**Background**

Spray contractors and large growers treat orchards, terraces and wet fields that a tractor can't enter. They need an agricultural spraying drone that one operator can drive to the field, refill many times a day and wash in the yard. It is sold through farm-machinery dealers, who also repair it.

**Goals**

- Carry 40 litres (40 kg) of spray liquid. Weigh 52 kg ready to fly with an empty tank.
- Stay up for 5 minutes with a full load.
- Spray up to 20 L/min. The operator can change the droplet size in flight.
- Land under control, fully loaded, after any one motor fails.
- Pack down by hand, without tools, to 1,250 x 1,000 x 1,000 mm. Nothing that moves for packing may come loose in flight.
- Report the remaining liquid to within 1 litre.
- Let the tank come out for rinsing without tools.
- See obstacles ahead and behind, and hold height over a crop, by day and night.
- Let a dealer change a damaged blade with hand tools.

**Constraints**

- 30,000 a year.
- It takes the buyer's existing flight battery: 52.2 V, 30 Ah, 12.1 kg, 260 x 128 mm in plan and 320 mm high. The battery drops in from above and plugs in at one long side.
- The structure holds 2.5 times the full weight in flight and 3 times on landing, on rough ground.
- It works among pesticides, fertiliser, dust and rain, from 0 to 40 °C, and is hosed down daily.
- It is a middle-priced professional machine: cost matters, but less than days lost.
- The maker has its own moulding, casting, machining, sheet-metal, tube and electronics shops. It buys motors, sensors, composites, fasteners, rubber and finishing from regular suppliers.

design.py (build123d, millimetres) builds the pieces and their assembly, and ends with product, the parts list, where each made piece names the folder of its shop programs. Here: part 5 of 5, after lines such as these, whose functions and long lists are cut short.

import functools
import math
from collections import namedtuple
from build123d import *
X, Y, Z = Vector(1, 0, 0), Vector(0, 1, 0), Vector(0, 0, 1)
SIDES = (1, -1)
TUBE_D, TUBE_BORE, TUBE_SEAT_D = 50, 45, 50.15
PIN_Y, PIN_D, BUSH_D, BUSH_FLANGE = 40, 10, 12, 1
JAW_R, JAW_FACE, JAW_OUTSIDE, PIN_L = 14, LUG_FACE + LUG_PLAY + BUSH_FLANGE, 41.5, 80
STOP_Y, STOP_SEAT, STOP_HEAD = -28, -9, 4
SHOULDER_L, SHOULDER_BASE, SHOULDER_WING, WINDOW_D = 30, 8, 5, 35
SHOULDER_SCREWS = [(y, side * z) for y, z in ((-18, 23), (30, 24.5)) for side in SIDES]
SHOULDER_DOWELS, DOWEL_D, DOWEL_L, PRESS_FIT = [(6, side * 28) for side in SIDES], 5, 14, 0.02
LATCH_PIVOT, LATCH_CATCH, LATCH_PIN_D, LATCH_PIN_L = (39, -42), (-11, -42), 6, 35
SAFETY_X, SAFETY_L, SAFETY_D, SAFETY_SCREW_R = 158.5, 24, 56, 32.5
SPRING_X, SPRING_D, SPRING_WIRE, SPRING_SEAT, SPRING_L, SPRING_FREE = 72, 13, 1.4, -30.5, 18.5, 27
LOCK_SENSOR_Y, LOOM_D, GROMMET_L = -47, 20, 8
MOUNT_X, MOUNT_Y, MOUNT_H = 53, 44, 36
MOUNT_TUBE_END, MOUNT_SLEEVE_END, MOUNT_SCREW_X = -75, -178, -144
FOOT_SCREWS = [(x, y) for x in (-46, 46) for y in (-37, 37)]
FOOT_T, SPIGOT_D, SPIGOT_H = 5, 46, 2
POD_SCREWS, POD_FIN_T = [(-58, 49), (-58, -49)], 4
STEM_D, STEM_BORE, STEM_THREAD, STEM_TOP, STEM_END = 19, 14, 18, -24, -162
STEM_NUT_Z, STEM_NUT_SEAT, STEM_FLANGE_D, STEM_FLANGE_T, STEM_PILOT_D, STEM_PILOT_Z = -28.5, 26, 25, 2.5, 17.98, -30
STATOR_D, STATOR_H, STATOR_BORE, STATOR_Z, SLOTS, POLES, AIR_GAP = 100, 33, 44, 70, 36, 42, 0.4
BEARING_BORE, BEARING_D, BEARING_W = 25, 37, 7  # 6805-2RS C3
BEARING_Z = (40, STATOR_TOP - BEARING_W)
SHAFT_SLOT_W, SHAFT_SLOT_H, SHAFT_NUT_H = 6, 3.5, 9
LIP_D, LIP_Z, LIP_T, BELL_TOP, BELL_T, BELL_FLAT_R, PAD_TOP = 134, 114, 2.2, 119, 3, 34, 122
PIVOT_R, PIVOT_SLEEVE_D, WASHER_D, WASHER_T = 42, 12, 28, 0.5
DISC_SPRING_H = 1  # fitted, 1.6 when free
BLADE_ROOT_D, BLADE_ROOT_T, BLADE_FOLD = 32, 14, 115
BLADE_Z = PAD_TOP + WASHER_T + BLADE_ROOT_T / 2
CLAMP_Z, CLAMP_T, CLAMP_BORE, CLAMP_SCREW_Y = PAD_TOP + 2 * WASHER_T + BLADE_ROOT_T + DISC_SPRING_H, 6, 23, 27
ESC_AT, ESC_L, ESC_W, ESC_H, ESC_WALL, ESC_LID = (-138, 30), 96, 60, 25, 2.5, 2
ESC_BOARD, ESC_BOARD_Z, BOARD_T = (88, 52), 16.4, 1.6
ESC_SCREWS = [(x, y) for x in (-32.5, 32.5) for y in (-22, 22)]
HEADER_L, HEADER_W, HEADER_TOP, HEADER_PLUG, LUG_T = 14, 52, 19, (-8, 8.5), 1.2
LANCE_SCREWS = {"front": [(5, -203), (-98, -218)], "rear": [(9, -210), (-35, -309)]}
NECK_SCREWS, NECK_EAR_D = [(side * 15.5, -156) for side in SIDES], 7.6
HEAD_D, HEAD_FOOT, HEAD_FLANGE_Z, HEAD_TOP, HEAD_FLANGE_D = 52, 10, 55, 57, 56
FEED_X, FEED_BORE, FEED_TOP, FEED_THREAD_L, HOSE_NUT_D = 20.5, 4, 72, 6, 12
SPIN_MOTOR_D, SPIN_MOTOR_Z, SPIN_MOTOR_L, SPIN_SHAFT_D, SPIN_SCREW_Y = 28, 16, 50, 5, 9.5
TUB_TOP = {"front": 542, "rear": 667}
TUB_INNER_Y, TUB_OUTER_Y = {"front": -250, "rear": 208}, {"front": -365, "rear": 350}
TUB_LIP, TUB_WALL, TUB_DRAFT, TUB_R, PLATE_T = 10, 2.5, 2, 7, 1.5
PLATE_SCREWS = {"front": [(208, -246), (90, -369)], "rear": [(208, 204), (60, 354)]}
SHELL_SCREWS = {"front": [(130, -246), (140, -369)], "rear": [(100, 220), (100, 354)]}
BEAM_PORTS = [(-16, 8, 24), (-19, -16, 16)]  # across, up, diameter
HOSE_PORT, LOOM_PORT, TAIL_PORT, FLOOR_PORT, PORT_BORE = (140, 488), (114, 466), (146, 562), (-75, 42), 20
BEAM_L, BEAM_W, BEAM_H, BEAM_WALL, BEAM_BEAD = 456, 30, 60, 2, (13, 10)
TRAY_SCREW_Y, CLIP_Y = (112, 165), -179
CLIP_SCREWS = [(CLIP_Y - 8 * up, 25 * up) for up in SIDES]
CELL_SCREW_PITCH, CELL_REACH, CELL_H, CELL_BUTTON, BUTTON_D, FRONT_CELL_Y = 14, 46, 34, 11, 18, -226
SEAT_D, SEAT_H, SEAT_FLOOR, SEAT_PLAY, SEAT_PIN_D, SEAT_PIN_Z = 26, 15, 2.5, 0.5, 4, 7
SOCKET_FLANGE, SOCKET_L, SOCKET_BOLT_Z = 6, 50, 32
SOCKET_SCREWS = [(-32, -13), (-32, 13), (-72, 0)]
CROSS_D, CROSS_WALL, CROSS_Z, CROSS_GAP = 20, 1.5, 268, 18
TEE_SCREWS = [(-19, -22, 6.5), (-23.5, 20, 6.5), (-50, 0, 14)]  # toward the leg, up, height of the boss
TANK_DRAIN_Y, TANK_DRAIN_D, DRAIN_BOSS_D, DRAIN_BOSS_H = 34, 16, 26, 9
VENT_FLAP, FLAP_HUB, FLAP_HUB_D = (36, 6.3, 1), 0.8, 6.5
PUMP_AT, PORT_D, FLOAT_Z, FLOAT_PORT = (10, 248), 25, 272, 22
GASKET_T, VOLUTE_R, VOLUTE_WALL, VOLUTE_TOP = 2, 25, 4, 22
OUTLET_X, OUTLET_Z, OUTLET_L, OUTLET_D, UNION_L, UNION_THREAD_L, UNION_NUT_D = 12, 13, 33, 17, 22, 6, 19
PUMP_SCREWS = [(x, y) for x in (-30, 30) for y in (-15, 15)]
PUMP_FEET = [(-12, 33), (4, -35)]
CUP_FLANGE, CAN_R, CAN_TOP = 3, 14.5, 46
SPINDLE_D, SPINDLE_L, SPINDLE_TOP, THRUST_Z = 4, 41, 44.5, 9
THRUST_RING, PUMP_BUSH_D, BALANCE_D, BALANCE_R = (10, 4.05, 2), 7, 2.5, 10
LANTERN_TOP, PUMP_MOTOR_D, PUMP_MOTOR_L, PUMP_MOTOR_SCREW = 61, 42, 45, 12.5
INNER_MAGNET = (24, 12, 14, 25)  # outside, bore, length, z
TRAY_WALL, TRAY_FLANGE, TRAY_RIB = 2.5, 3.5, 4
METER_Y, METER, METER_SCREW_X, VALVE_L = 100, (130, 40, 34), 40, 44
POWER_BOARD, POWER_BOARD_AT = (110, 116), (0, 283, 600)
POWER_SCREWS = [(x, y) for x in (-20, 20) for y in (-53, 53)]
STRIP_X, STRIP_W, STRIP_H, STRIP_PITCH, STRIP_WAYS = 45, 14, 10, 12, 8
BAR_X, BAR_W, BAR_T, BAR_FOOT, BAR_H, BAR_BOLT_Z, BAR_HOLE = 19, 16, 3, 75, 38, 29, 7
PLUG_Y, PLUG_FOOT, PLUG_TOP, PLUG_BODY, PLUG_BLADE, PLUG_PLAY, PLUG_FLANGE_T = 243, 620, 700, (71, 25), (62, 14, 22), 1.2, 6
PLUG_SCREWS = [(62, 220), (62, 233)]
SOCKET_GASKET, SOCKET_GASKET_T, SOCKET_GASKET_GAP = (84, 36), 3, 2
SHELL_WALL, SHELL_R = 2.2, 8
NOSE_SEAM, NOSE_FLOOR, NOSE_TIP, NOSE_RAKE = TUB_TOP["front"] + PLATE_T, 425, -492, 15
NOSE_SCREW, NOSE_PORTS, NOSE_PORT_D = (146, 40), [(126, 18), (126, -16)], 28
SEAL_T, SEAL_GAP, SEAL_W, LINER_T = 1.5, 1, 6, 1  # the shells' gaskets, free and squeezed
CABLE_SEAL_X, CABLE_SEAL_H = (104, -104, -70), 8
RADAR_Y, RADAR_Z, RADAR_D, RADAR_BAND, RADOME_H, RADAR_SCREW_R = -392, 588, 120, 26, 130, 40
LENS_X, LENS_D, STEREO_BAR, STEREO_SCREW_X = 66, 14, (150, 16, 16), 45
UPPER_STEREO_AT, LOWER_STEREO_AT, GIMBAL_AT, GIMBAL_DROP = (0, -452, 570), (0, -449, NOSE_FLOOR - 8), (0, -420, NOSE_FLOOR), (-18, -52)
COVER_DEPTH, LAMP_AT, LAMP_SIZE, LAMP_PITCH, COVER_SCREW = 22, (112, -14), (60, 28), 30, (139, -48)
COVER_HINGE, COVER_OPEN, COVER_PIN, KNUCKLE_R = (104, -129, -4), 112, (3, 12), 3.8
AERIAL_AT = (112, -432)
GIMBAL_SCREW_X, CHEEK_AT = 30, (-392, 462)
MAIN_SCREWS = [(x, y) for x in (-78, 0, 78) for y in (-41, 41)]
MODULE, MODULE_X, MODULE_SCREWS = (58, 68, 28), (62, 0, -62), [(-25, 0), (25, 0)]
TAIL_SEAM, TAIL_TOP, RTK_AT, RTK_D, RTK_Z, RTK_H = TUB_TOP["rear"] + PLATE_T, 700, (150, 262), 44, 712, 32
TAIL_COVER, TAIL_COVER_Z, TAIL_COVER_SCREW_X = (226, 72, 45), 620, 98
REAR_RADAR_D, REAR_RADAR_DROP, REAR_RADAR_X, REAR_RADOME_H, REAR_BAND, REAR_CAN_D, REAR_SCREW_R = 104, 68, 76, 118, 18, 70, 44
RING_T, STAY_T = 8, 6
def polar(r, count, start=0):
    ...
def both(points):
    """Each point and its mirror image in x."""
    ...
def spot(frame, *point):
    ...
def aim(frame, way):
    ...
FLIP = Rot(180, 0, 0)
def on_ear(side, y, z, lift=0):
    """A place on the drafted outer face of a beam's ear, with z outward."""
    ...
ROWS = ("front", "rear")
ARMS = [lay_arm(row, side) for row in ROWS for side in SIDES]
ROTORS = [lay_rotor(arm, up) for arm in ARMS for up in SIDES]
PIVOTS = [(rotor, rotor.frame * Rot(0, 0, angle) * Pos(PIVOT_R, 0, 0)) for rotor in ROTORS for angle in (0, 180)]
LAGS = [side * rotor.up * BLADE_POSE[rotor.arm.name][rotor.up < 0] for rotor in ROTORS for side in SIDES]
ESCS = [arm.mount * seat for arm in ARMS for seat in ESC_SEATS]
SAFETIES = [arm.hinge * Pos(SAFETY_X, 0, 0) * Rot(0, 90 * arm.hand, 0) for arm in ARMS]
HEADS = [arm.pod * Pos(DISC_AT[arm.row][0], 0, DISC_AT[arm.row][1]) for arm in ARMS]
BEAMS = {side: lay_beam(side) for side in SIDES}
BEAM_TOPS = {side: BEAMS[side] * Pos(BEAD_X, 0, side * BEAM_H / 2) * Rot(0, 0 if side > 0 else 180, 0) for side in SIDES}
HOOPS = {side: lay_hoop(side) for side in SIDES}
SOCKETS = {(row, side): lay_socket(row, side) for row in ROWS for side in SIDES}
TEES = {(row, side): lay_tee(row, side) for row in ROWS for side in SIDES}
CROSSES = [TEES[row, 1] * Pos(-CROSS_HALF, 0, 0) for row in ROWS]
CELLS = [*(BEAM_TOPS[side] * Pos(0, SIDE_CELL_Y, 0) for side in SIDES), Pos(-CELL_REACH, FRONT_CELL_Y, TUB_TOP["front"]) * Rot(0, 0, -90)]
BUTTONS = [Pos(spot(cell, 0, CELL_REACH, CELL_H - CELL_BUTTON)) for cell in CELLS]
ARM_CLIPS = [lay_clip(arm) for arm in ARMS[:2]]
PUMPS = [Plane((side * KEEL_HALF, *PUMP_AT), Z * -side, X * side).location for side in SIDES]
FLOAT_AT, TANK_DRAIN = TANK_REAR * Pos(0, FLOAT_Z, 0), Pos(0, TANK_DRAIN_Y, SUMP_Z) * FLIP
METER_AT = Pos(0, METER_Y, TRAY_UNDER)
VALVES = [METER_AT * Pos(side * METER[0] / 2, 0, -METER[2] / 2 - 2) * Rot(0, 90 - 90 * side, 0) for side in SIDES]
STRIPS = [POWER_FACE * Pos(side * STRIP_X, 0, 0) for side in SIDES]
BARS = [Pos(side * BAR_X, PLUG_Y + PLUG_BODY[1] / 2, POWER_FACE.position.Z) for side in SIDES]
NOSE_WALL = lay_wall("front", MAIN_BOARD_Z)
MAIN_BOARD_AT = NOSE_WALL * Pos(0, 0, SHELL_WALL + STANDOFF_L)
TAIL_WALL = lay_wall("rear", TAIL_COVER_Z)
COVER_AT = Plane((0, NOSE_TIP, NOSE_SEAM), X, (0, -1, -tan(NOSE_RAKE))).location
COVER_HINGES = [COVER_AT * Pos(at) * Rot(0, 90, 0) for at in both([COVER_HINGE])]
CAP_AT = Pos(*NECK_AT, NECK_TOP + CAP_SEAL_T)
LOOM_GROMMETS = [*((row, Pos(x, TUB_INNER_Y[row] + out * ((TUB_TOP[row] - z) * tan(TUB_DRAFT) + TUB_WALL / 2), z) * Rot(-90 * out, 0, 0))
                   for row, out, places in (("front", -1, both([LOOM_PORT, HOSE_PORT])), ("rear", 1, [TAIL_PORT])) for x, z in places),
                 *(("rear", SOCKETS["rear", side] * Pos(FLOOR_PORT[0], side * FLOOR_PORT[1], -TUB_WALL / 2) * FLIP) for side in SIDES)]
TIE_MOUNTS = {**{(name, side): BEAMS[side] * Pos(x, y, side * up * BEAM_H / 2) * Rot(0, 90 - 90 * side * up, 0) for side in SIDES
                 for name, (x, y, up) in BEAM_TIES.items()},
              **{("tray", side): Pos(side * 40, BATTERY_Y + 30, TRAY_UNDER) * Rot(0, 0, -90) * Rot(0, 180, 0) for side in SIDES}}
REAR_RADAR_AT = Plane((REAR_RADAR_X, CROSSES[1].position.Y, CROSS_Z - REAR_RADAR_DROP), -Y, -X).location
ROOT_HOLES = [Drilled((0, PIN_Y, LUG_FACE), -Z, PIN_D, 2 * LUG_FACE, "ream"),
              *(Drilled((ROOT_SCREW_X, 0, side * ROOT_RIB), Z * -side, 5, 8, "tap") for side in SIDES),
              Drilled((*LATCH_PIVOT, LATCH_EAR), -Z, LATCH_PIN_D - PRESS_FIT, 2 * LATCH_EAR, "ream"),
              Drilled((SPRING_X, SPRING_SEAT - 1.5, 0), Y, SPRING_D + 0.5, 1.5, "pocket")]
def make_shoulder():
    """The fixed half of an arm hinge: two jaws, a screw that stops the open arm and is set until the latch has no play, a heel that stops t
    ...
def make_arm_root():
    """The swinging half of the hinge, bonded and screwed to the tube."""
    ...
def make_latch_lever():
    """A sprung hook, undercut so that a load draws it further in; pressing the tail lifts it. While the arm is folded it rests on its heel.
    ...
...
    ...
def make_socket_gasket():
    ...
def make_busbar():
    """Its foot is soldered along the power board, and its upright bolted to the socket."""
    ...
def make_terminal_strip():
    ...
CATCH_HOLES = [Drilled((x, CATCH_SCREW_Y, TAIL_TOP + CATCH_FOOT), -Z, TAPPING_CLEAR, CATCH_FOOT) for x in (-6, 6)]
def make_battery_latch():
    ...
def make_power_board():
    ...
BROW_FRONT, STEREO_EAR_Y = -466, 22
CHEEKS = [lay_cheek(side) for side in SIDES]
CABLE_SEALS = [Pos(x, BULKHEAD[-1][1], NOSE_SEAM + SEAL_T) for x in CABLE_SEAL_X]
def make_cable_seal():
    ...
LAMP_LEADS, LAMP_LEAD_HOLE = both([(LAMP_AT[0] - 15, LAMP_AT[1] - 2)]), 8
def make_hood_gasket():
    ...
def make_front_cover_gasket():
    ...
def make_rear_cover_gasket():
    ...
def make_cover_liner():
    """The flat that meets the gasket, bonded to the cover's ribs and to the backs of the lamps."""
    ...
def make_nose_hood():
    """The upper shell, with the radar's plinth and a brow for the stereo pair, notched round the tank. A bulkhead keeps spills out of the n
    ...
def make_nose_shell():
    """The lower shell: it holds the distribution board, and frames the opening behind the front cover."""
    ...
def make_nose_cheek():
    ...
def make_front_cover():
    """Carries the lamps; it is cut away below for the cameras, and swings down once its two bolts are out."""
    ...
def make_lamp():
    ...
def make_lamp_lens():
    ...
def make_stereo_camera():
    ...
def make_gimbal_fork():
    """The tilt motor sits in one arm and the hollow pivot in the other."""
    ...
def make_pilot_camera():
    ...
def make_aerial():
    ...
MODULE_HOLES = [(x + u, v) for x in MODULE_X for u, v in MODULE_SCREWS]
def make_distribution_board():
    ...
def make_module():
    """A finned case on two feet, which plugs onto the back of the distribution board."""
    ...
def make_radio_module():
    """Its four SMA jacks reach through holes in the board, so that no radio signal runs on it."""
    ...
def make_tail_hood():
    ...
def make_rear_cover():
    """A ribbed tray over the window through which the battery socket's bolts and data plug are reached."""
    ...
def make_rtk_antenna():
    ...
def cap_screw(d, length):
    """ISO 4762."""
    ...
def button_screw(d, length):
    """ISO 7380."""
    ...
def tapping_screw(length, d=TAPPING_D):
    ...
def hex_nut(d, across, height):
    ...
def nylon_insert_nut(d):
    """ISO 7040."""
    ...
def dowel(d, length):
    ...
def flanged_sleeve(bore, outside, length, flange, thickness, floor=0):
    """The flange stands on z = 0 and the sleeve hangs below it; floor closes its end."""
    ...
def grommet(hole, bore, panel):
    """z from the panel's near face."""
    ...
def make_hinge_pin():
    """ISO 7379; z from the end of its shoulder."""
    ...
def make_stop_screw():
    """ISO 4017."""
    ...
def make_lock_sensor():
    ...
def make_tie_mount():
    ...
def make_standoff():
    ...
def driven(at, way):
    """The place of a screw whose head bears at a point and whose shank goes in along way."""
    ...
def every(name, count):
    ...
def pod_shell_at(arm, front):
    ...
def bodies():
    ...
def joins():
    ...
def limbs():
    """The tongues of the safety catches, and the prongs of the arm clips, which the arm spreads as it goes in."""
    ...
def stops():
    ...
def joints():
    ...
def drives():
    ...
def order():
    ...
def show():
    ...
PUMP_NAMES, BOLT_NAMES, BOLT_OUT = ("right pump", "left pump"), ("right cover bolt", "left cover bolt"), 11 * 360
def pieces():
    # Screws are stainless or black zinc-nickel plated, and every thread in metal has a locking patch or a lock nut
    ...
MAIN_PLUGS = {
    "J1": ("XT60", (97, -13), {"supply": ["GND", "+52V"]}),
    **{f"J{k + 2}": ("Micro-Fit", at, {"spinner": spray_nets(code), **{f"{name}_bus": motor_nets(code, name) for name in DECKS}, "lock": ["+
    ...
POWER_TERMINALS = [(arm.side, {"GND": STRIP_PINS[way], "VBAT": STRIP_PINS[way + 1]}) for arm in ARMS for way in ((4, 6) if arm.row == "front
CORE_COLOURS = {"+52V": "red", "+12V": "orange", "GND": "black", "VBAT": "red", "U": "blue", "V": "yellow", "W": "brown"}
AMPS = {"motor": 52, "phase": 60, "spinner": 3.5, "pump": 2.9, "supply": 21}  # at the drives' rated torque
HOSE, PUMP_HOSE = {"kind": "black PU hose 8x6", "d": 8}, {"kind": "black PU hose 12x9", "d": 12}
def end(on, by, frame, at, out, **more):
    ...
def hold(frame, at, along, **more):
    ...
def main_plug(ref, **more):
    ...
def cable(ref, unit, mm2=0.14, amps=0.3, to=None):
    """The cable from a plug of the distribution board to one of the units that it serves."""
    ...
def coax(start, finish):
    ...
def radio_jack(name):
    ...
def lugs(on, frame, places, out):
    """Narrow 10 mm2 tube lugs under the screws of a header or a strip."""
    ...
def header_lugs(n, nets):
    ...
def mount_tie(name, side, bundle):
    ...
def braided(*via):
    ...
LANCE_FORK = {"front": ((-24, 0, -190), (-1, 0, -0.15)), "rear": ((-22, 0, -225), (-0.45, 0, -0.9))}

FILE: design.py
def pod_wiring(k, arm):
    """Ends, holds and runs beyond the pod's grommet."""
    head, (fork, feed, spinner) = HEADS[k], {"front": (275, 67, 59), "rear": (295, 96, 74)}[arm.row]
    ends = {"spinner": end(f"Atomizer motor-{k + 1}", "M8 3", head * SPIN_SOCKET, (0, 0, SPIN_SOCKET_L), Z, fitted_in_place=True, after=f"@{arm.name} atomizer"),
            "feed": end(f"Check valve-{k + 1}", "fitting", head, (FEED_X, 0, FEED_TOP), Z, after=f"@{arm.name} atomizer")}
    holds = {"pod": hold(arm.mount, (MOUNT_TUBE_END + GROMMET_L / 2, 0, 0), X, by=f"Pod grommet-{k + 1}"), "lance": hold(arm.pod, *LANCE_FORK[arm.row])}
    runs = [["pod", fork, spot(arm.pod, -14, 0, -1), spot(arm.pod, 0, 0, -35), spot(arm.pod, 0, 0, STEM_END), "lance"], ["lance", feed, "feed"], ["lance", spinner, "spinner"]]
    for n, name in ((2 * k, "upper"), (2 * k + 1, "lower")):
        ends |= {f"{name}_lugs": header_lugs(n, ("GND", "VBAT")),
                 f"{name}_bus": end(f"Controller header-{n + 1}", "M8 4", ESCS[n], (ESC_L / 2 + HEADER_L, *HEADER_PLUG), X, keyed="label and length")}
        power = [spot(ESCS[n], *at) for at in ((102, 6, -22), (112, 12, 0), (95, 14, 21))]
        signal = [spot(ESCS[n], *at) for at in ((102, -5, -24), (114, HEADER_PLUG[0], -7))]
        runs += [["pod", 125, *power, f"{name}_lugs"], ["pod", 95, *signal, f"{name}_bus"]]
    return ends, holds, runs

def arm_harness(k, arm):
    """Power, signals and hose of one arm. The slack for folding lies in the tube."""
    side, ref, here, front, (ends, holds, runs) = arm.side, f"J{k + 2}", Location(), arm.row == "front", pod_wiring(k, arm)
    ends |= {ref: main_plug(ref, fitted_in_place=True), "lock": end(f"Lock sensor-{k + 1}", "solder", arm.hinge, (SHOULDER_WING - SHOULDER_L - 14, LOCK_SENSOR_Y, 0), -X, pitch=1.5),
             "valve": end(f"Solenoid valve-{k % 2 + 1}", "fitting", VALVES[k % 2], *(((VALVE_L + BARB_L, 0, 0), X) if front else ((VALVE_L / 2, VALVE_OUT, 0), Y)), after="@battery bay")}
    holds |= {"frame": hold(arm.hinge, (-SHOULDER_L - GROMMET_L / 2, 0, 0), X, by=f"Frame grommet-{k + 1}")}
    port = [spot(NOSE_WALL, side * NOSE_PORTS[0][0], NOSE_PORTS[0][1] + 5.5 * outward(arm.row), z) for z in (60, 0)]
    if front:
        holds |= {"fork": hold(here, (side * 126, -352, 497), Y), "pair": hold(BEAMS[side], (BEAM_PORTS[0][0], BEAM_L / 2, side * BEAM_PORTS[0][1]), -Y),
                  **{name: mount_tie(f"hose {name}", side, 8) for name in ("fore", "aft")}}
        runs += [[ref, 130, *port, "fork"], braided("pair", 519, *(spot(BEAMS[side], BEAM_PORTS[0][0], y, side * BEAM_PORTS[0][1]) for y in (0, -BEAM_L / 2 - 12)), "frame") | {"dressed": True}, ["valve", 190, (side * 178, 75, 455), "aft", 121, "fore"],
                 ["fore", 230, (side * 152, -185, 462), (side * HOSE_PORT[0], TUB_INNER_Y["front"], HOSE_PORT[1]), "frame"], ["fork", 60, "lock"], ["fork", 120, (side * 130, -312, 497), (side * 160, -285, 497), "frame"],
                 ["upper_strip", 170, "pair"], ["lower_strip", 185, "pair"]]
    else:
        *beam, fork = (spot(BEAMS[side], BEAM_PORTS[1][0], y, side * BEAM_PORTS[1][1]) for y in (-BEAM_L / 2 - 30, 0, BEAM_L / 2))
        holds |= {"fork": {"at": fork, "along": aim(BEAMS[side], Y)}}
        runs += [braided(ref, 728, *port, *beam, "fork") | {"dressed": True}, ["fork", 105, "lock"], ["fork", 95, "frame"], ["upper_strip", 148, "frame"], ["lower_strip", 150, "frame"],
                 ["valve", 420, (side * 92, 235, 415), spot(SOCKETS["rear", side], FLOOR_PORT[0], side * FLOOR_PORT[1], 0), (side * 115, 222, 605), "frame"]]
    wires, cables = [], [cable(ref, "spinner", 0.5, AMPS["spinner"]), cable(ref, "lock", amps=0.02), HOSE | {"from": "valve", "to": "feed"}]
    for n, name in ((2 * k, "upper"), (2 * k + 1, "lower")):
        terminals = {net: (0, y, STRIP_H) for net, y in POWER_TERMINALS[n][1].items()}
        ends |= {f"{name}_strip": lugs(f"Terminal strip-{k % 2 + 1}", STRIPS[k % 2], terminals, X * side)}
        wires += [[net, f"{name}_strip.{net}", f"{name}_lugs.{net}", f"AWG8 silicone {CORE_COLOURS[net]}", AMPS["motor"]] for net in terminals]
        cables.append(cable(ref, f"{name}_bus", amps=0.05))
    return {"name": f"{arm.name.capitalize()} arm", "after": "@distribution board", "ends": ends, "holds": holds, "runs": [braided("frame", 790 if front else 780, "pod"), *runs], "wires": wires, "cables": cables}


def phase_harness(n, rotor):
    ends = {"lugs": header_lugs(n, "UVW"), "stator": end(f"Stator-{n + 1}", "lead", rotor.stator, (0, STATOR_D / 2 - 8, STATOR_Z - 4), (-0.5, 0.35, -0.8))}
    return {"name": f"{rotor.name.capitalize()} phases", "after": f"@{rotor.name} controller", "ends": ends, "runs": [["lugs", 105, spot(rotor.stator, -35, 54, 16), "stator"]],
            "wires": [[phase, f"lugs.{phase}", f"stator.{pin}", f"AWG8 silicone {CORE_COLOURS[phase]}", AMPS["phase"]] for pin, phase in enumerate("UVW", 1)]}


def nose_harness(ref, frame, at, out, *way, holds=None, **size):
    """A unit's own lead, to the distribution board."""
    unit, = MAIN_PLUGS[ref][2]
    return {"name": f"{unit} lead", "after": "@distribution board", "ends": {ref: main_plug(ref), "unit": end(unit, "lead", frame, at, out)}, "holds": holds or {},
            "runs": [[ref, *way, "unit"]], "cables": [cable(ref, unit, to="unit", **size)]}


def aerial_lead(k, side):
    ends = {"radio": radio_jack(f"link{k + 1}"), "unit": end(f"Aerial-{k + 1}", "lead", Location(), (side * AERIAL_AT[0], AERIAL_AT[1], NOSE_FLOOR + 8), Z)}
    return {"name": f"Aerial-{k + 1} lead", "after": "@distribution board", "ends": ends, "runs": [["radio", 80 if side > 0 else 195, "unit"]], "cables": [coax("radio", "unit")]}


def nose_harnesses():
    here = Location()
    seals = [{"seal": hold(place, (0, 0, CABLE_SEAL_H / 2), Y, by=copy, after=copy)} for place, copy in zip(CABLE_SEALS, every("Cable seal", 3))]
    leads = [nose_harness("J8", here, (0, RADAR_Y - 10, RADAR_Z), -Z, 145, (0, -440, 530), mm2=0.25), nose_harness("J9", Pos(UPPER_STEREO_AT), (22, 0, -8), -Z, 115),
             nose_harness("J10", Pos(LOWER_STEREO_AT), (0, 2, 8), Z, 75), nose_harness("J11", Pos(GIMBAL_AT), (0, 2, 0), Z, 65),
             nose_harness("J14", CELLS[2], (0, -6, 10), -Y, 110, (-45, -415, 552), "seal", 150, holds=seals[2])]
    for k, side in enumerate(SIDES):
        holds = seals[k] | {name: mount_tie(f"cell {name}", side, 3.5) for name in ("fore", "aft")}
        leads += [nose_harness(f"J{k + 12}", CELLS[k], (0, -6, 10), -Y, 105, (side * 100, -415, 552), "seal", 210, (side * 112, -240, 549), "fore", 81, "aft", 75, holds=holds),
                  nose_harness(f"J{k + 15}", COVER_AT, (*LAMP_LEADS[k], SEAL_GAP + LINER_T), -Z, 270), aerial_lead(k, side)]
    return leads


def under_beam(side):
    """The way of a loom from the nose through the front frame to the first tie under a beam."""
    return [spot(NOSE_WALL, side * NOSE_PORTS[1][0], NOSE_PORTS[1][1], 0), (side * LOOM_PORT[0], TUB_INNER_Y["front"], LOOM_PORT[1]), (side * 160, -170, 452)]


def spray_harness():
    ends = {"J6": main_plug("J6", fitted_in_place=True), "meter": end("Flow meter-1", "lead", METER_AT, (0, 0, -METER[2]), -Z), "float": end("Float switch-1", "M8 4", FLOAT_AT, (0, 0, 4), Z, after="@tank")}
    holds = {**{name: mount_tie(name, -1, 12) for name in ("fore", "mid", "aft")}, "tray1": mount_tie("tray", 1, 8), "tray2": mount_tie("tray", -1, 12)}
    runs = [braided("J6", 440, spot(NOSE_WALL, -NOSE_PORTS[1][0], NOSE_PORTS[1][1], 60), *under_beam(-1), "fore", 76, "mid", 76, "aft", 280, (-160, 145, 470), (-125, 167, 398), "tray2"),
            ["tray2", 81, "tray1"], ["tray2", 195, "float"], ["tray2", 145, (5, 140, 360), "meter"]]
    cables = [cable("J6", "meter", amps=0.1), cable("J6", "float", amps=0.01)]
    for n, (side, pump, valve) in enumerate(zip(SIDES, PUMPS, VALVES), 1):
        ends |= {f"pump{n}": end(f"Pump motor-{n}", "M8 3", pump, (0, PUMP_MOTOR_D / 2, LANTERN_TOP + 30), Y, keyed="label and length", after="@tank"),
                 f"valve{n}": end(f"Solenoid valve-{n}", "lead", valve, (VALVE_L / 2, -24, -side * 12.5), Z * -side)}
        runs += [[f"tray{n}", 265, f"pump{n}"], [f"tray{n}", 165, (side * 87, 120, 360), f"valve{n}"]]
        cables += [cable("J6", f"pump{n}", 0.5, AMPS["pump"]), cable("J6", f"valve{n}", 0.25, 0.42)]
    for fitting in (*list(ends.values())[1:], holds["tray1"], holds["tray2"]):
        fitting.setdefault("after", "@battery bay")
    return {"name": "Spray loom", "after": "@distribution board", "ends": ends, "holds": holds, "runs": runs, "cables": cables}


def tail_harness():
    here, refs, rear_leg = Location(), ("J1", "J7", "jack1", "jack2"), SOCKETS["rear", 1]
    ends = {**{ref: main_plug(ref, fitted_in_place=True) for ref in refs[:2]}, **{f"jack{n}": radio_jack(f"rtk{n}") for n in (1, 2)},
            "supply": {"board": "Power board-1", "ref": "J10"}, "flight": {"board": "Power board-1", "ref": "J11"},
            "battery": end("Battery socket-1", "JST XH 3", here, (0, PLUG_Y + PLUG_BODY[1] / 2, 648), Y, row=X, after="@battery socket"),
            "radar": end("Rear radar-1", "lead", REAR_RADAR_AT * RADAR_PLUG, (0, 0, RADAR_PLUG_L), Z), **{f"rtk{n}": end(f"RTK antenna-{n}", "SMA", here, (*at, RTK_Z - 10), -Z) for n, at in enumerate(both([RTK_AT]), 1)}}
    holds = {"nose": hold(NOSE_WALL, (*NOSE_PORTS[1], 45), -Z), **{name: mount_tie(name, 1, 10) for name in ("fore", "mid", "aft")}, "tub": hold(here, (TAIL_PORT[0], 218, TAIL_PORT[1]), Y),
             "over": hold(here, (80, 278, 648), -X), **{name: hold(rear_leg, (-14, 14, z), Z, tie="Landing hoop-1") for name, z in (("thigh", 130), ("knee", 265))}}
    runs = [*([ref, length, "nose"] for ref, length in zip(refs, (92, 110, 92, 100))), braided("nose", 360, *under_beam(1), "fore", 76, "mid", 76, "aft", 175, (148, 140, 530), "tub"), ["tub", 150, (132, 270, 605), "over"],
            ["tub", 150, (152, 264, 620), "rtk1"], ["over", 270, (-120, 264, 645), "rtk2"], ["over", 100, "supply"], ["over", 110, "flight"], ["over", 95, "battery"],
            {"via": ["aft", 300, (168, 240, 510), "thigh", 140, "knee"], "cover": "conduit 7"}, ["knee", 100, "radar"]]
    return {"name": "Tail loom", "after": "@distribution board", "ends": ends, "holds": holds, "runs": runs,
            "wires": [[net, f"J1.{pin}", f"supply.{pin}", f"AWG12 silicone {CORE_COLOURS[net]}", AMPS["supply"]] for pin, net in enumerate(MAIN_PLUGS["J1"][2]["supply"], 1)],
            "cables": [cable("J7", "radar", 0.25), cable("J7", "battery", amps=0.05), cable("J7", "flight", 0.25), coax("jack1", "rtk1"), coax("jack2", "rtk2")]}


def pump_hose(k, side):
    """A slack bow, which takes none of the tank's weight."""
    x, y, z = METER_INLET
    ends = {"pump": end(f"Hose union-{k + 1}", "fitting", PUMPS[k], (OUTLET_X, OUTLET_L + UNION_L, OUTLET_Z), Y), "meter": end("Flow meter-1", "fitting", METER_AT, (side * x, y + BARB_L, z), Y)}
    return {"name": f"{PUMP_NAMES[k].capitalize()} hose", "ends": ends, "runs": [["pump", 300, (side * 55, 185, 320), "meter"]], "cables": [PUMP_HOSE | {"from": "pump", "to": "meter"}]}


def harnesses():
    return [*(arm_harness(k, arm) for k, arm in enumerate(ARMS)), *(phase_harness(n, rotor) for n, rotor in enumerate(ROTORS)), *nose_harnesses(),
            tail_harness(), spray_harness(), *(pump_hose(k, side) for k, side in enumerate(SIDES))]


if __name__ == "__main__":
    beam, arm_clip, cell, hoop, socket, cross = make_side_beam(), make_arm_clip(), make_load_cell(), make_landing_hoop(), make_leg_socket(), make_cross_tube()
    tee_clamp, load_button, shoulder, root, lever, mount, stem = make_tee_clamp(), make_load_button(), make_shoulder(), make_arm_root(), make_latch_lever(), make_motor_mount(), make_stem()
    tubes = {"front": make_front_arm_tube(), "rear": make_rear_arm_tube()}
    lances = {"front": (make_front_lance_shell(), make_front_lance_back()), "rear": (make_rear_lance_shell(), make_rear_lance_back())}
    blades = {1: make_blade_ccw(), -1: make_blade_cw()}
    pod_front, pod_back, carrier, stator, magnets, shaft = make_pod_front_shell(), make_pod_back_shell(), make_stator_carrier(), make_stator(), make_magnet_ring(), make_motor_shaft()
    bell, shaft_nut, clamp, hub_cap, spring, hinge_pin, lock_sensor = make_rotor_bell(), slotted_nut(BEARING_BORE, 38, SHAFT_NUT_H, 5), make_blade_clamp(), make_hub_cap(), make_latch_spring(), make_hinge_pin(), make_lock_sensor()
    esc_case, esc_lid, esc_lens, esc_board, esc_header = make_controller_case(), make_controller_lid(), make_controller_lens(), make_controller_board(), make_controller_header()
    head_shell, disc, spin_motor, spin_shaft, check_valve = make_atomizer_shell(), make_atomizer_disc(), make_atomizer_motor(), make_atomizer_shaft(), make_check_valve()
    volute, cup, impeller, lantern, pump_motor, pump_shaft = make_pump_housing(), make_pump_cup(), make_impeller(), make_pump_lantern(), make_pump_motor(), make_pump_shaft()
    inner_magnet, outer_magnet, gasket, strainer, valve = make_inner_magnet(), make_outer_magnet(), make_pump_gasket(), make_strainer(), make_solenoid_valve()
    cheek, lamp, lamp_lens, stereo, aerial, module, antenna, standoff = make_nose_cheek(), make_lamp(), make_lamp_lens(), make_stereo_camera(), make_aerial(), make_module(), make_rtk_antenna(), make_standoff()
    outer_ring, inner_ring = flat_ring(BEARING_D, 28.9, BEARING_W), flat_ring(28.8, BEARING_BORE, BEARING_W)
    sleeve, washer, pump_seal = flat_ring(PIVOT_SLEEVE_D, 8.2, CLAMP_Z - PAD_TOP), flat_ring(WASHER_D, PIVOT_SLEEVE_D + 0.2, WASHER_T), Torus(VOLUTE_R + 1, 1)
    bush, rivet_nut, cover_nut = flanged_sleeve(PIN_D + 0.03, BUSH_D, 6, 18, BUSH_FLANGE), flanged_sleeve(5, 7, 13, 10, 1, 2), flanged_sleeve(4, 6, 8, 9, 0.8)
    frame_grommet, pod_grommet = flat_ring(WINDOW_D + 1, LOOM_D, GROMMET_L), flat_ring(TUBE_BORE + 1, LOOM_D, GROMMET_L)
    loom_grommet, plate_grommet = grommet(PORT_BORE, 15, 3), grommet(RTK_PORT, 12, PLATE_T)
    latch_pin, cover_pin, spindle, tie_mount = dowel(LATCH_PIN_D, LATCH_PIN_L), dowel(*COVER_PIN), dowel(SPINDLE_D, SPINDLE_L), make_tie_mount()
    spacer, blade_spring, stem_nut, hinge_washer, tube_washer = make_bearing_spacer(), make_blade_spring(), slotted_nut(STEM_THREAD, 24, 4, 3), flat_ring(16, 8.4, 1.6), flat_ring(10, 5.3, 1)
    safety, stop_screw, shoulder_dowel, thermal_pad = make_safety_catch(), make_stop_screw(), dowel(DOWEL_D, DOWEL_L), make_thermal_pad()
    thumb_screw, union, thrust_ring, tank_seat, tank_pin = make_pump_foot_screw(), make_hose_union(), flat_ring(*THRUST_RING), make_tank_seat(), make_tank_pin()
    impeller_bush = flanged_sleeve(SPINDLE_D + 0.08, PUMP_BUSH_D, IMPELLER_TOP - IMPELLER_FOOT, THRUST_RING[0], IMPELLER_FOOT - THRUST_Z)
    cap, button, tapping, nut, lock_nut = (functools.cache(maker) for maker in (cap_screw, button_screw, tapping_screw, hex_nut, nylon_insert_nut))
    pin_ends = [arm.hinge * driven((0, PIN_Y, -arm.hand * PIN_L / 2), Z * arm.hand) * Pos(0, 0, 0.05) for arm in ARMS]
    tube_ribs = [frame * driven(hole.at, hole.way) for arm in ARMS for frame, holes in ((arm.hinge, ROOT_HOLES[1:3]), (arm.mount, MOUNT_HOLES[:2])) for hole in holes]
    shoulder_seats = [arm.hinge * driven((SHOULDER_BASE - SHOULDER_L, y, z), -X) for arm in ARMS for y, z in SHOULDER_SCREWS]
    stereos = [Pos(UPPER_STEREO_AT), Pos(LOWER_STEREO_AT) * Rot(0, 180, 0)]
    lamps = [COVER_AT * Pos(x, y, COVER_DEPTH) for x, y in both([LAMP_AT])]

    assembly = Compound(children=[
        Location() * make_front_frame(),  # Front frame-1
        Location() * make_rear_frame(),  # Rear frame-1
        Pos(0, 0, TUB_TOP["front"]) * make_front_plate(),  # Front plate-1
        Pos(0, 0, TUB_TOP["rear"]) * make_rear_plate(),  # Rear plate-1
        *[Pos(x, y, TUB_TOP[row] + PLATE_T) * button(4, 8) for row in ROWS for x, y in both(PLATE_SCREWS[row])],  # Plate screw
        *[Pos(x, y, z + PLATE_T) * button(5, 10) for row in ROWS for x, y, z in post_screws(row)],  # Post screw
        *[Pos(x, y, TAIL_SEAM) * plate_grommet for x, y in both([RTK_PORT_AT])],  # Plate grommet
        *[place * beam for place in BEAMS.values()],  # Side beam
        *[place * button(6, 12) for row in ROWS for side in SIDES for place in ear_screws(row, side)],  # Beam screw
        *[place * arm_clip for place in ARM_CLIPS],  # Arm clip
        *[on_ear(side, y, z, 0.05) * flat_ring(*CLIP_SLEEVE) for side in SIDES for y, z in CLIP_SCREWS],  # Clip sleeve
        *[on_ear(side, y, z, CLIP_FOOT + 0.05) * button(6, 16) for side in SIDES for y, z in CLIP_SCREWS],  # Clip screw
        *[place * cell for place in CELLS],  # Load cell
        *[place * load_button for place in BUTTONS],  # Load button
        *[place * Pos(0, y, 17) * cap(5, 25) for place in CELLS for y in (0, CELL_SCREW_PITCH)],  # Cell screw

        *[place * hoop for place in HOOPS.values()],  # Landing hoop
        *[place * socket for place in SOCKETS.values()],  # Leg socket
        *[place * Pos(x, y, SOCKET_FLANGE) * cap(5, 14) for place in SOCKETS.values() for x, y in SOCKET_SCREWS],  # Socket screw
        *[place * driven((0, -SOCKET_FLAT, SOCKET_BOLT_Z), Y) * cap(5, 45) for place in SOCKETS.values()],  # Leg bolt
        *[place * driven((0, SOCKET_FLAT, SOCKET_BOLT_Z), -Y) * lock_nut(5) for place in SOCKETS.values()],  # Leg nut
        *[place * cross for place in CROSSES],  # Cross tube
        *[place * tee_clamp for place in TEES.values()],  # Tee clamp
        *[place * Pos(at) * cap(4, 16) for place in TEES.values() for at in TEE_SCREWS[:2]],  # Tee screw
        *[place * Pos(TEE_SCREWS[2]) * cap(4, 35) for place in TEES.values()],  # Tee bolt
        *[place * Pos(x, y, NUT_POCKET * (h < CROSS_D / 2) - h) * FLIP * lock_nut(4) for place in TEES.values() for x, y, h in TEE_SCREWS],  # Tee nut
        REAR_RADAR_AT * make_radar_ring(),  # Radar ring-1
        REAR_RADAR_AT * Pos(0, 0, STAY_Z) * make_radar_stay(),  # Radar stay-1
        *[REAR_RADAR_AT * driven((COLLAR_EAR, COLLAR_SCREW_Y, z), -X) * cap(3, 16) for z in (*RING_SCREW_Z, STAY_Z + STAY_T / 2)],  # Collar screw
        *[REAR_RADAR_AT * driven((-COLLAR_EAR, COLLAR_SCREW_Y, z), X) * lock_nut(3) for z in (*RING_SCREW_Z, STAY_Z + STAY_T / 2)],  # Collar nut
        REAR_RADAR_AT * make_rear_radar(),  # Rear radar-1
        REAR_RADAR_AT * Pos(0, 0, REAR_BAND) * make_rear_radome(),  # Rear radome-1

        *[arm.hinge * shoulder for arm in ARMS],  # Shoulder
        *[place * hinge_washer for place in shoulder_seats],  # Shoulder washer
        *[place * Pos(0, 0, 1.6) * button(8, 20) for place in shoulder_seats],  # Shoulder screw
        *[arm.hinge * driven((-SHOULDER_L - DOWEL_L / 2 - 1, y, z), -X) * shoulder_dowel for arm in ARMS for y, z in SHOULDER_DOWELS],  # Shoulder dowel
        *[arm.hinge * Pos(-STOP_HEAD, STOP_Y, 0) * Rot(0, 90, 0) * stop_screw for arm in ARMS],  # Stop screw
        *[arm.hinge * Pos(STOP_SEAT, STOP_Y, 0) * Rot(0, 90, 0) * nut(6, 10, 3.2) for arm in ARMS],  # Stop nut
        *[arm.hinge * driven((0, PIN_Y, side * JAW_FACE), Z * side) * bush for arm in ARMS for side in SIDES],  # Hinge bush
        *[place * FLIP * hinge_pin for place in pin_ends],  # Hinge pin
        *[place * hinge_washer for place in pin_ends],  # Hinge washer
        *[place * Pos(0, 0, 1.6) * lock_nut(8) for place in pin_ends],  # Hinge nut
        *[arm.hinge * Pos(*LATCH_CATCH, -LATCH_PIN_L / 2) * latch_pin for arm in ARMS],  # Catch pin
        *[arm.hinge * driven((SHOULDER_WING - SHOULDER_L, LOCK_SENSOR_Y, 0), X) * lock_sensor for arm in ARMS],  # Lock sensor
        *[arm.hinge * driven((-SHOULDER_L, LOCK_SENSOR_Y, 0), X) * nut(6, 10, 3.2) for arm in ARMS],  # Sensor nut
        *[arm.hinge * root for arm in ARMS],  # Arm root
        *[arm.hinge * lever for arm in ARMS],  # Latch lever
        *[arm.hinge * Pos(*LATCH_PIVOT, -LATCH_PIN_L / 2) * latch_pin for arm in ARMS],  # Latch pin
        *[arm.hinge * driven((SPRING_X, SPRING_SEAT, 0), Y) * spring for arm in ARMS],  # Latch spring
        *[place * safety for place in SAFETIES],  # Safety catch
        *[place * driven((SAFETY_SCREW_R, -SAFETY_EAR, 0), Y) * cap(3, 16) for place in SAFETIES],  # Safety screw
        *[place * driven((SAFETY_SCREW_R, SAFETY_EAR, 0), -Y) * lock_nut(3) for place in SAFETIES],  # Safety nut
        *[arm.hinge * tubes["front"] for arm in ARMS[:2]],  # Front arm tube
        *[arm.hinge * tubes["rear"] for arm in ARMS[2:]],  # Rear arm tube
        *[place * tube_washer for place in tube_ribs],  # Tube washer
        *[place * Pos(0, 0, 1) * button(5, 10) for place in tube_ribs],  # Tube screw
        *[arm.mount * mount for arm in ARMS],  # Motor mount
        *[arm.hinge * driven((-SHOULDER_L, 0, 0), X) * frame_grommet for arm in ARMS],  # Frame grommet
        *[arm.mount * driven((MOUNT_TUBE_END, 0, 0), -X) * pod_grommet for arm in ARMS],  # Pod grommet
        *[arm.pod * stem for arm in ARMS],  # Stem
        *[arm.pod * Pos(0, 0, STEM_NUT_Z) * stem_nut for arm in ARMS],  # Stem nut
        *[pod_shell_at(arm, True) * pod_front for arm in ARMS],  # Pod front shell
        *[pod_shell_at(arm, False) * pod_back for arm in ARMS],  # Pod back shell
        *[pod_shell_at(arm, True) * driven((x, POD_FIN_T / 2 + 3, z), -Y) * tapping(16) for arm in ARMS for x, z in POD_SCREWS],  # Pod screw

        *[rotor.stator * carrier for rotor in ROTORS],  # Stator carrier
        *[rotor.stator * Pos(x, y, MOUNT_H + FOOT_T) * cap(5, 12) for rotor in ROTORS for x, y in FOOT_SCREWS],  # Foot screw
        *[rotor.stator * stator for rotor in ROTORS],  # Stator
        *[rotor.stator * Pos(0, 0, z) * outer_ring for rotor in ROTORS for z in BEARING_Z],  # Bearing outer ring
        *[rotor.frame * Pos(0, 0, z) * inner_ring for rotor in ROTORS for z in BEARING_Z],  # Bearing inner ring
        *[rotor.frame * Pos(0, 0, BEARING_Z[0] + BEARING_W) * spacer for rotor in ROTORS],  # Bearing spacer
        *[rotor.frame * shaft for rotor in ROTORS],  # Motor shaft
        *[rotor.frame * magnets for rotor in ROTORS],  # Magnet ring
        *[rotor.frame * bell for rotor in ROTORS],  # Rotor bell
        *[rotor.frame * Pos(0, 0, BELL_TOP) * shaft_nut for rotor in ROTORS],  # Shaft nut
        *[rotor.frame * clamp for rotor in ROTORS],  # Blade clamp
        *[rotor.frame * Pos(0, side * CLAMP_SCREW_Y, CLAMP_Z + CLAMP_T) * button(5, 35) for rotor in ROTORS for side in SIDES],  # Clamp screw
        *[rotor.frame * Pos(0, 0, CLAMP_Z + CLAMP_T) * hub_cap for rotor in ROTORS[::2]],  # Hub cap
        *[pivot * Pos(0, 0, PAD_TOP) * sleeve for _, pivot in PIVOTS],  # Blade sleeve
        *[pivot * Pos(0, 0, z) * washer for _, pivot in PIVOTS for z in (PAD_TOP, BLADE_Z + BLADE_ROOT_T / 2)],  # Blade washer
        *[pivot * Pos(0, 0, CLAMP_Z - DISC_SPRING_H) * blade_spring for _, pivot in PIVOTS],  # Blade spring
        *[pivot * Pos(0, 0, CLAMP_Z + CLAMP_T) * button(8, 35) for _, pivot in PIVOTS],  # Blade bolt
        *[pivot * Pos(0, 0, BLADE_Z) * Rot(0, 0, lag) * Rot(90 - 90 * rotor.up, 0, 0) * blades[1] for (rotor, pivot), lag in zip(PIVOTS, LAGS) if rotor.sense > 0],  # Blade CCW
        *[pivot * Pos(0, 0, BLADE_Z) * Rot(0, 0, lag) * Rot(90 - 90 * rotor.up, 0, 0) * blades[-1] for (rotor, pivot), lag in zip(PIVOTS, LAGS) if rotor.sense < 0],  # Blade CW

        *[place * esc_case for place in ESCS],  # Controller case
        *[place * esc_lid for place in ESCS],  # Controller lid
        *[place * ESC_LENS_AT * esc_lens for place in ESCS],  # Controller lens
        *[place * Pos(0, 0, ESC_BOARD_Z) * esc_board for place in ESCS],  # Controller board
        *[place * esc_header for place in ESCS],  # Controller header
        *[place * Pos(*ESC_PAD_AT, ESC_FLOOR - ESC_PAD_T) * thermal_pad for place in ESCS],  # Thermal pad
        *[place * Pos(x, y, ESC_H) * cap(3, 30) for place in ESCS for x, y in ESC_SCREWS],  # Controller screw

        *[arm.pod * lances["front"][0] for arm in ARMS[:2]],  # Front lance shell
        *[arm.pod * lances["front"][1] for arm in ARMS[:2]],  # Front lance back
        *[arm.pod * lances["rear"][0] for arm in ARMS[2:]],  # Rear lance shell
        *[arm.pod * lances["rear"][1] for arm in ARMS[2:]],  # Rear lance back
        *[arm.pod * driven((x, -3, z), Y) * tapping(13) for arm in ARMS for x, z in LANCE_SCREWS[arm.row] + NECK_SCREWS],  # Lance screw
        *[place * head_shell for place in HEADS],  # Atomizer shell
        *[place * Pos(FEED_X, 0, HEAD_TOP) * check_valve for place in HEADS],  # Check valve
        *[place * spin_motor for place in HEADS],  # Atomizer motor
        *[place * spin_shaft for place in HEADS],  # Atomizer shaft
        *[place * driven((0, side * SPIN_SCREW_Y, SPIN_MOTOR_Z - 2), Z) * cap(2.5, 6) for place in HEADS for side in SIDES],  # Atomizer screw
        *[place * disc for place in HEADS],  # Atomizer disc
        *[place * FLIP * lock_nut(4) for place in HEADS],  # Disc nut

        Location() * make_tank(),  # Tank-1
        HANDLE_AT * make_tank_handle(),  # Tank handle-1
        *[place * tank_seat for place in BUTTONS],  # Tank seat
        *[place * driven((0, 0, SEAT_PIN_Z), X * -side) * tank_pin for side, place in zip(SIDES, BUTTONS)],  # Tank pin
        TANK_DRAIN * flat_ring(DRAIN_BOSS_D, TANK_DRAIN_D, DRAIN_BOSS_H),  # Drain boss-1
        TANK_DRAIN * Pos(0, 0, DRAIN_BOSS_H) * make_drain_plug(),  # Drain plug-1
        CAP_AT * make_tank_cap(),  # Tank cap-1
        CAP_AT * make_vent_knob(),  # Vent knob-1

        CAP_AT * FLIP * make_vent_flap(),  # Vent flap-1
        CAP_AT * FLIP * Pos(0, 0, FLAP_HUB) * flat_ring(9, 4.3, 0.8),  # Flap washer-1
        CAP_AT * FLIP * Pos(0, 0, FLAP_HUB + 0.8) * tapping(16),  # Knob screw-1
        CAP_AT * FLIP * make_cap_seal(),  # Cap seal-1
        FLOAT_AT * flanged_sleeve(14, FLOAT_PORT + 1, 8, 27, 2),  # Float seal-1
        FLOAT_AT * make_float_switch(),  # Float switch-1
        *[place * strainer for place in PUMPS],  # Strainer
        *[place * Pos(0, 0, (GASKET_T - PUMP_GASKET[2]) / 2) * gasket for place in PUMPS],  # Pump gasket
        *[place * Pos(x, y, 0) * rivet_nut for place in PUMPS for x, y in PUMP_FEET],  # Rivet nut
        *[place * volute for place in PUMPS],  # Pump housing
        *[place * Pos(x, y, OUTLET_Z) * thumb_screw for place in PUMPS for x, y in PUMP_FEET],  # Pump foot screw
        *[place * driven((OUTLET_X, OUTLET_L, OUTLET_Z), -Y) * union for place in PUMPS],  # Hose union
        *[place * Pos(0, 0, THRUST_Z) * FLIP * thrust_ring for place in PUMPS],  # Thrust ring
        *[place * Pos(0, 0, VOLUTE_TOP - 0.75) * pump_seal for place in PUMPS],  # Pump seal
        *[place * cup for place in PUMPS],  # Pump cup
        *[place * Pos(0, 0, SPINDLE_TOP) * FLIP * spindle for place in PUMPS],  # Pump spindle
        *[place * impeller for place in PUMPS],  # Impeller
        *[place * Pos(0, 0, IMPELLER_FOOT) * FLIP * impeller_bush for place in PUMPS],  # Impeller bush
        *[place * Pos(0, 0, INNER_MAGNET[3]) * inner_magnet for place in PUMPS],  # Inner magnet
        *[place * outer_magnet for place in PUMPS],  # Outer magnet
        *[place * lantern for place in PUMPS],  # Pump lantern
        *[place * Pos(x, y, VOLUTE_TOP + 2 * CUP_FLANGE) * tapping(16) for place in PUMPS for x, y in PUMP_SCREWS],  # Pump screw
        *[place * pump_motor for place in PUMPS],  # Pump motor
        *[place * pump_shaft for place in PUMPS],  # Pump shaft
        *[place * driven((side * PUMP_MOTOR_SCREW, 0, LANTERN_TOP - 3), Z) * button(3, 8) for place in PUMPS for side in SIDES],  # Pump motor screw

        Location() * make_battery_tray(),  # Battery tray-1
        *[BEAM_TOPS[side] * Pos(0, y, TRAY_FLANGE + 0.03) * button(5, 12) for side in SIDES for y in TRAY_SCREW_Y],  # Tray screw
        *[place * Pos(0, 0, 1.5) * loom_grommet for _, place in LOOM_GROMMETS],  # Loom grommet
        *[place * tie_mount for place in TIE_MOUNTS.values()],  # Tie mount
        METER_AT * make_flow_meter(),  # Flow meter-1
        *[METER_AT * Pos(side * METER_SCREW_X, 0, TRAY_WALL) * button(4, 10) for side in SIDES],  # Meter screw
        *[place * valve for place in VALVES],  # Solenoid valve
        Location() * make_battery(),  # Battery-1
        Pos(POWER_BOARD_AT) * make_power_board(),  # Power board-1
        *[Pos(POWER_BOARD_AT) * Pos(x, y, BOARD_T) * button(3, 8) for x, y in POWER_SCREWS],  # Power board screw
        *[place * make_terminal_strip() for place in STRIPS],  # Terminal strip
        *[place * make_busbar() for place in BARS],  # Busbar
        *[driven(at + Y * BAR_T, -Y) * flat_ring(12, 6.4, 1.6) for at in SOCKET_TERMINALS],  # Busbar washer
        *[driven(at + Y * (BAR_T + 1.6), -Y) * cap(6, 14) for at in SOCKET_TERMINALS],  # Busbar bolt
        Location() * make_battery_socket(),  # Battery socket-1
        *[Pos(0, PLUG_Y, z + (SOCKET_GASKET_GAP - SOCKET_GASKET_T) / 2) * make_socket_gasket() for z in SOCKET_GASKET_Z],  # Socket gasket
        *[Pos(x, y, TAIL_SEAM + PLUG_FLANGE_T) * cap(4, 16) for x, y in both(PLUG_SCREWS)],  # Flange screw
        Location() * make_battery_latch(),  # Battery latch-1
        *[Pos(hole.at) * tapping(16) for hole in CATCH_HOLES],  # Battery latch screw

        Location() * make_nose_shell(),  # Nose shell-1
        *[NOSE_WALL * Pos(x, y, SHELL_WALL) * button(4, 8) for x, y in both([NOSE_SCREW])],  # Nose screw
        *[place * cheek for place in CHEEKS],  # Nose cheek
        *[place * driven((x, 0, -SHELL_WALL), Z) * tapping(13, 2.9) for place in CHEEKS for x in (-8, 8)],  # Cheek screw
        *[NOSE_WALL * Pos(x, y, SHELL_WALL) * standoff for x, y in MAIN_SCREWS],  # Standoff
        MAIN_BOARD_AT * make_distribution_board(),  # Distribution board-1
        *[MAIN_BOARD_AT * Pos(x, y, BOARD_T) * button(3, 8) for x, y in MAIN_SCREWS],  # Board screw
        MAIN_BOARD_AT * Pos(MODULE_X[0], 0, 0) * make_radio_module(),  # Radio module-1
        MAIN_BOARD_AT * Pos(MODULE_X[1], 0, 0) * module,  # Avionics module-1
        MAIN_BOARD_AT * Pos(MODULE_X[2], 0, 0) * module,  # Spray module-1
        *[MAIN_BOARD_AT * Pos(x, y, BOARD_T) * button(3, 8) for x, y in MODULE_HOLES],  # Module screw
        Pos(0, 0, NOSE_SEAM) * make_hood_gasket(),  # Hood gasket-1
        *[place * make_cable_seal() for place in CABLE_SEALS],  # Cable seal
        Location() * make_nose_hood(),  # Nose hood-1
        *[Pos(x, y, TUB_TOP[row] + PLATE_T + 2.5) * cap(4, 10) for row in ROWS for x, y in both(SHELL_SCREWS[row])],  # Hood screw
        Pos(0, RADAR_Y, RADAR_Z) * make_front_radar(),  # Front radar-1
        Pos(0, RADAR_Y, RADAR_Z + RADAR_BAND) * make_front_radome(),  # Front radome-1
        *[driven((x, y + RADAR_Y, RADAR_Z - SHELL_WALL), Z) * button(4, 10) for x, y in polar(RADAR_SCREW_R, 3, 30)],  # Radar screw
        *[REAR_RADAR_AT * driven((x, y, -3), Z) * button(4, 10) for x, y in polar(REAR_SCREW_R, 3, 30)],  # Radar screw
        *[place * stereo for place in stereos],  # Stereo camera
        *[stereos[0] * driven((side * STEREO_SCREW_X, STEREO_EAR_Y, -8), Z) * tapping(13) for side in SIDES],  # Stereo screw
        *[stereos[1] * Pos(side * STEREO_SCREW_X, STEREO_EAR_Y, -5) * tapping(13) for side in SIDES],  # Stereo screw
        Pos(GIMBAL_AT) * make_gimbal_fork(),  # Gimbal fork-1
        Pos(GIMBAL_AT) * Pos(0, *GIMBAL_DROP) * make_pilot_camera(),  # Pilot camera-1
        *[Pos(GIMBAL_AT) * driven((side * GIMBAL_SCREW_X, 0, -3), Z) * tapping(13) for side in SIDES],  # Gimbal screw
        *[Pos(x, y, NOSE_FLOOR) * aerial for x, y in both([AERIAL_AT])],  # Aerial
        *[Pos(x, y, NOSE_FLOOR + SHELL_WALL) * nut(6, 10, 3.2) for x, y in both([AERIAL_AT])],  # Aerial nut
        COVER_AT * make_front_cover_gasket(),  # Front cover gasket-1
        COVER_AT * Pos(0, 0, SEAL_GAP) * make_cover_liner(),  # Cover liner-1
        COVER_AT * make_front_cover(),  # Front cover-1
        *[place * Pos(0, 0, -COVER_PIN[1] / 2) * cover_pin for place in COVER_HINGES],  # Cover pin
        *[COVER_AT * Pos(x, y, 0) * cover_nut for x, y in both([COVER_SCREW])],  # Cover nut
        *[COVER_AT * Pos(x, y, 3.3) * cap(4, 10) for x, y in both([COVER_SCREW])],  # Cover bolt
        *[place * lamp for place in lamps],  # Lamp
        *[place * Pos(side * LAMP_PITCH / 2, 0, 0) * lamp_lens for place in lamps for side in SIDES],  # Lamp lens
        Location() * make_tail_hood(),  # Tail hood-1
        *[Pos(x, y, RTK_Z) * antenna for x, y in both([RTK_AT])],  # RTK antenna
        *[Pos(x, y, RTK_Z - SHELL_WALL) * FLIP * nut(12, 18, 6) for x, y in both([RTK_AT])],  # Antenna nut
        TAIL_WALL * make_rear_cover_gasket(),  # Rear cover gasket-1
        TAIL_WALL * make_rear_cover(),  # Rear cover-1
        *[TAIL_WALL * Pos(side * TAIL_COVER_SCREW_X, 0, 2.5) * cap(4, 8) for side in SIDES],  # Rear cover screw
    ])

    product = {
        "name": "Coaxial crop-spraying drone, 40 L",
        "yearly": 30000,
        "pieces": pieces(),
        "bodies": bodies(),
        "joins": joins(),
        "joints": joints(),
        "stops": stops(),
        "limbs": limbs(),
        "drives": drives(),
        "springs": [{"copy": f"Latch spring-{k + 1}", "from": [f"{arm.name} arm", spot(arm.hinge, SPRING_X, SPRING_SEAT, 0)],
                     "to": [f"{arm.name} latch", spot(arm.hinge, SPRING_X, SPRING_SEAT - SPRING_L, 0)]} for k, arm in enumerate(ARMS)],
        # Rails, all from the 52.2 V battery through its own switch and fuse:
        #   52 V drives, 250 A in hover, 416 A at rated torque, 620 A peak: busbars and power board, then an 80 A fuse and two AWG8 wires to each speed controller, three AWG8 phases to its stator
        #   52 V flight, 0.3 A behind a 2 A fuse: a pair of its own in the tail loom, to the converter of flight controller and radio; a second converter on the auxiliary rail backs it through a diode
        #   52 V auxiliary, 21 A behind a 30 A fuse: tail loom to the distribution board, and through a fuse each to the atomizers (arm looms), pumps (spray loom) and radars
        #   12 V accessories, three more converters of about 1 A each, current-limited: spray module with valves and flow meter; cameras, and through a fuse the arm lock sensors; lamps
        # The flight controller commands the speed controllers by CAN, with a pulse line in reserve, and the spray module runs pumps and discs by PWM; the pilot stops the motors by radio.
        "harnesses": harnesses(),
        "order": order(),
        "show": show(),
        "balances": True,
        "tools": [{"on": "Tank-1", "at": [0, -65, 520], "payload_kg": 40}],
        "carries": [{"on": ["Tank-1"], "newtons": 392}],
        "spec": {"grams": 52000, "size": [None, None, 820], "volts": 52.2,
                 "flows": [{"of": "water", "bar": 2, "in": spot(PUMPS[k % 2], 0, 0, -10), "out": spot(head, FEED_X, 0, HEAD_FOOT + 3), "bore": 3} for k, head in enumerate(HEADS)]},
    }
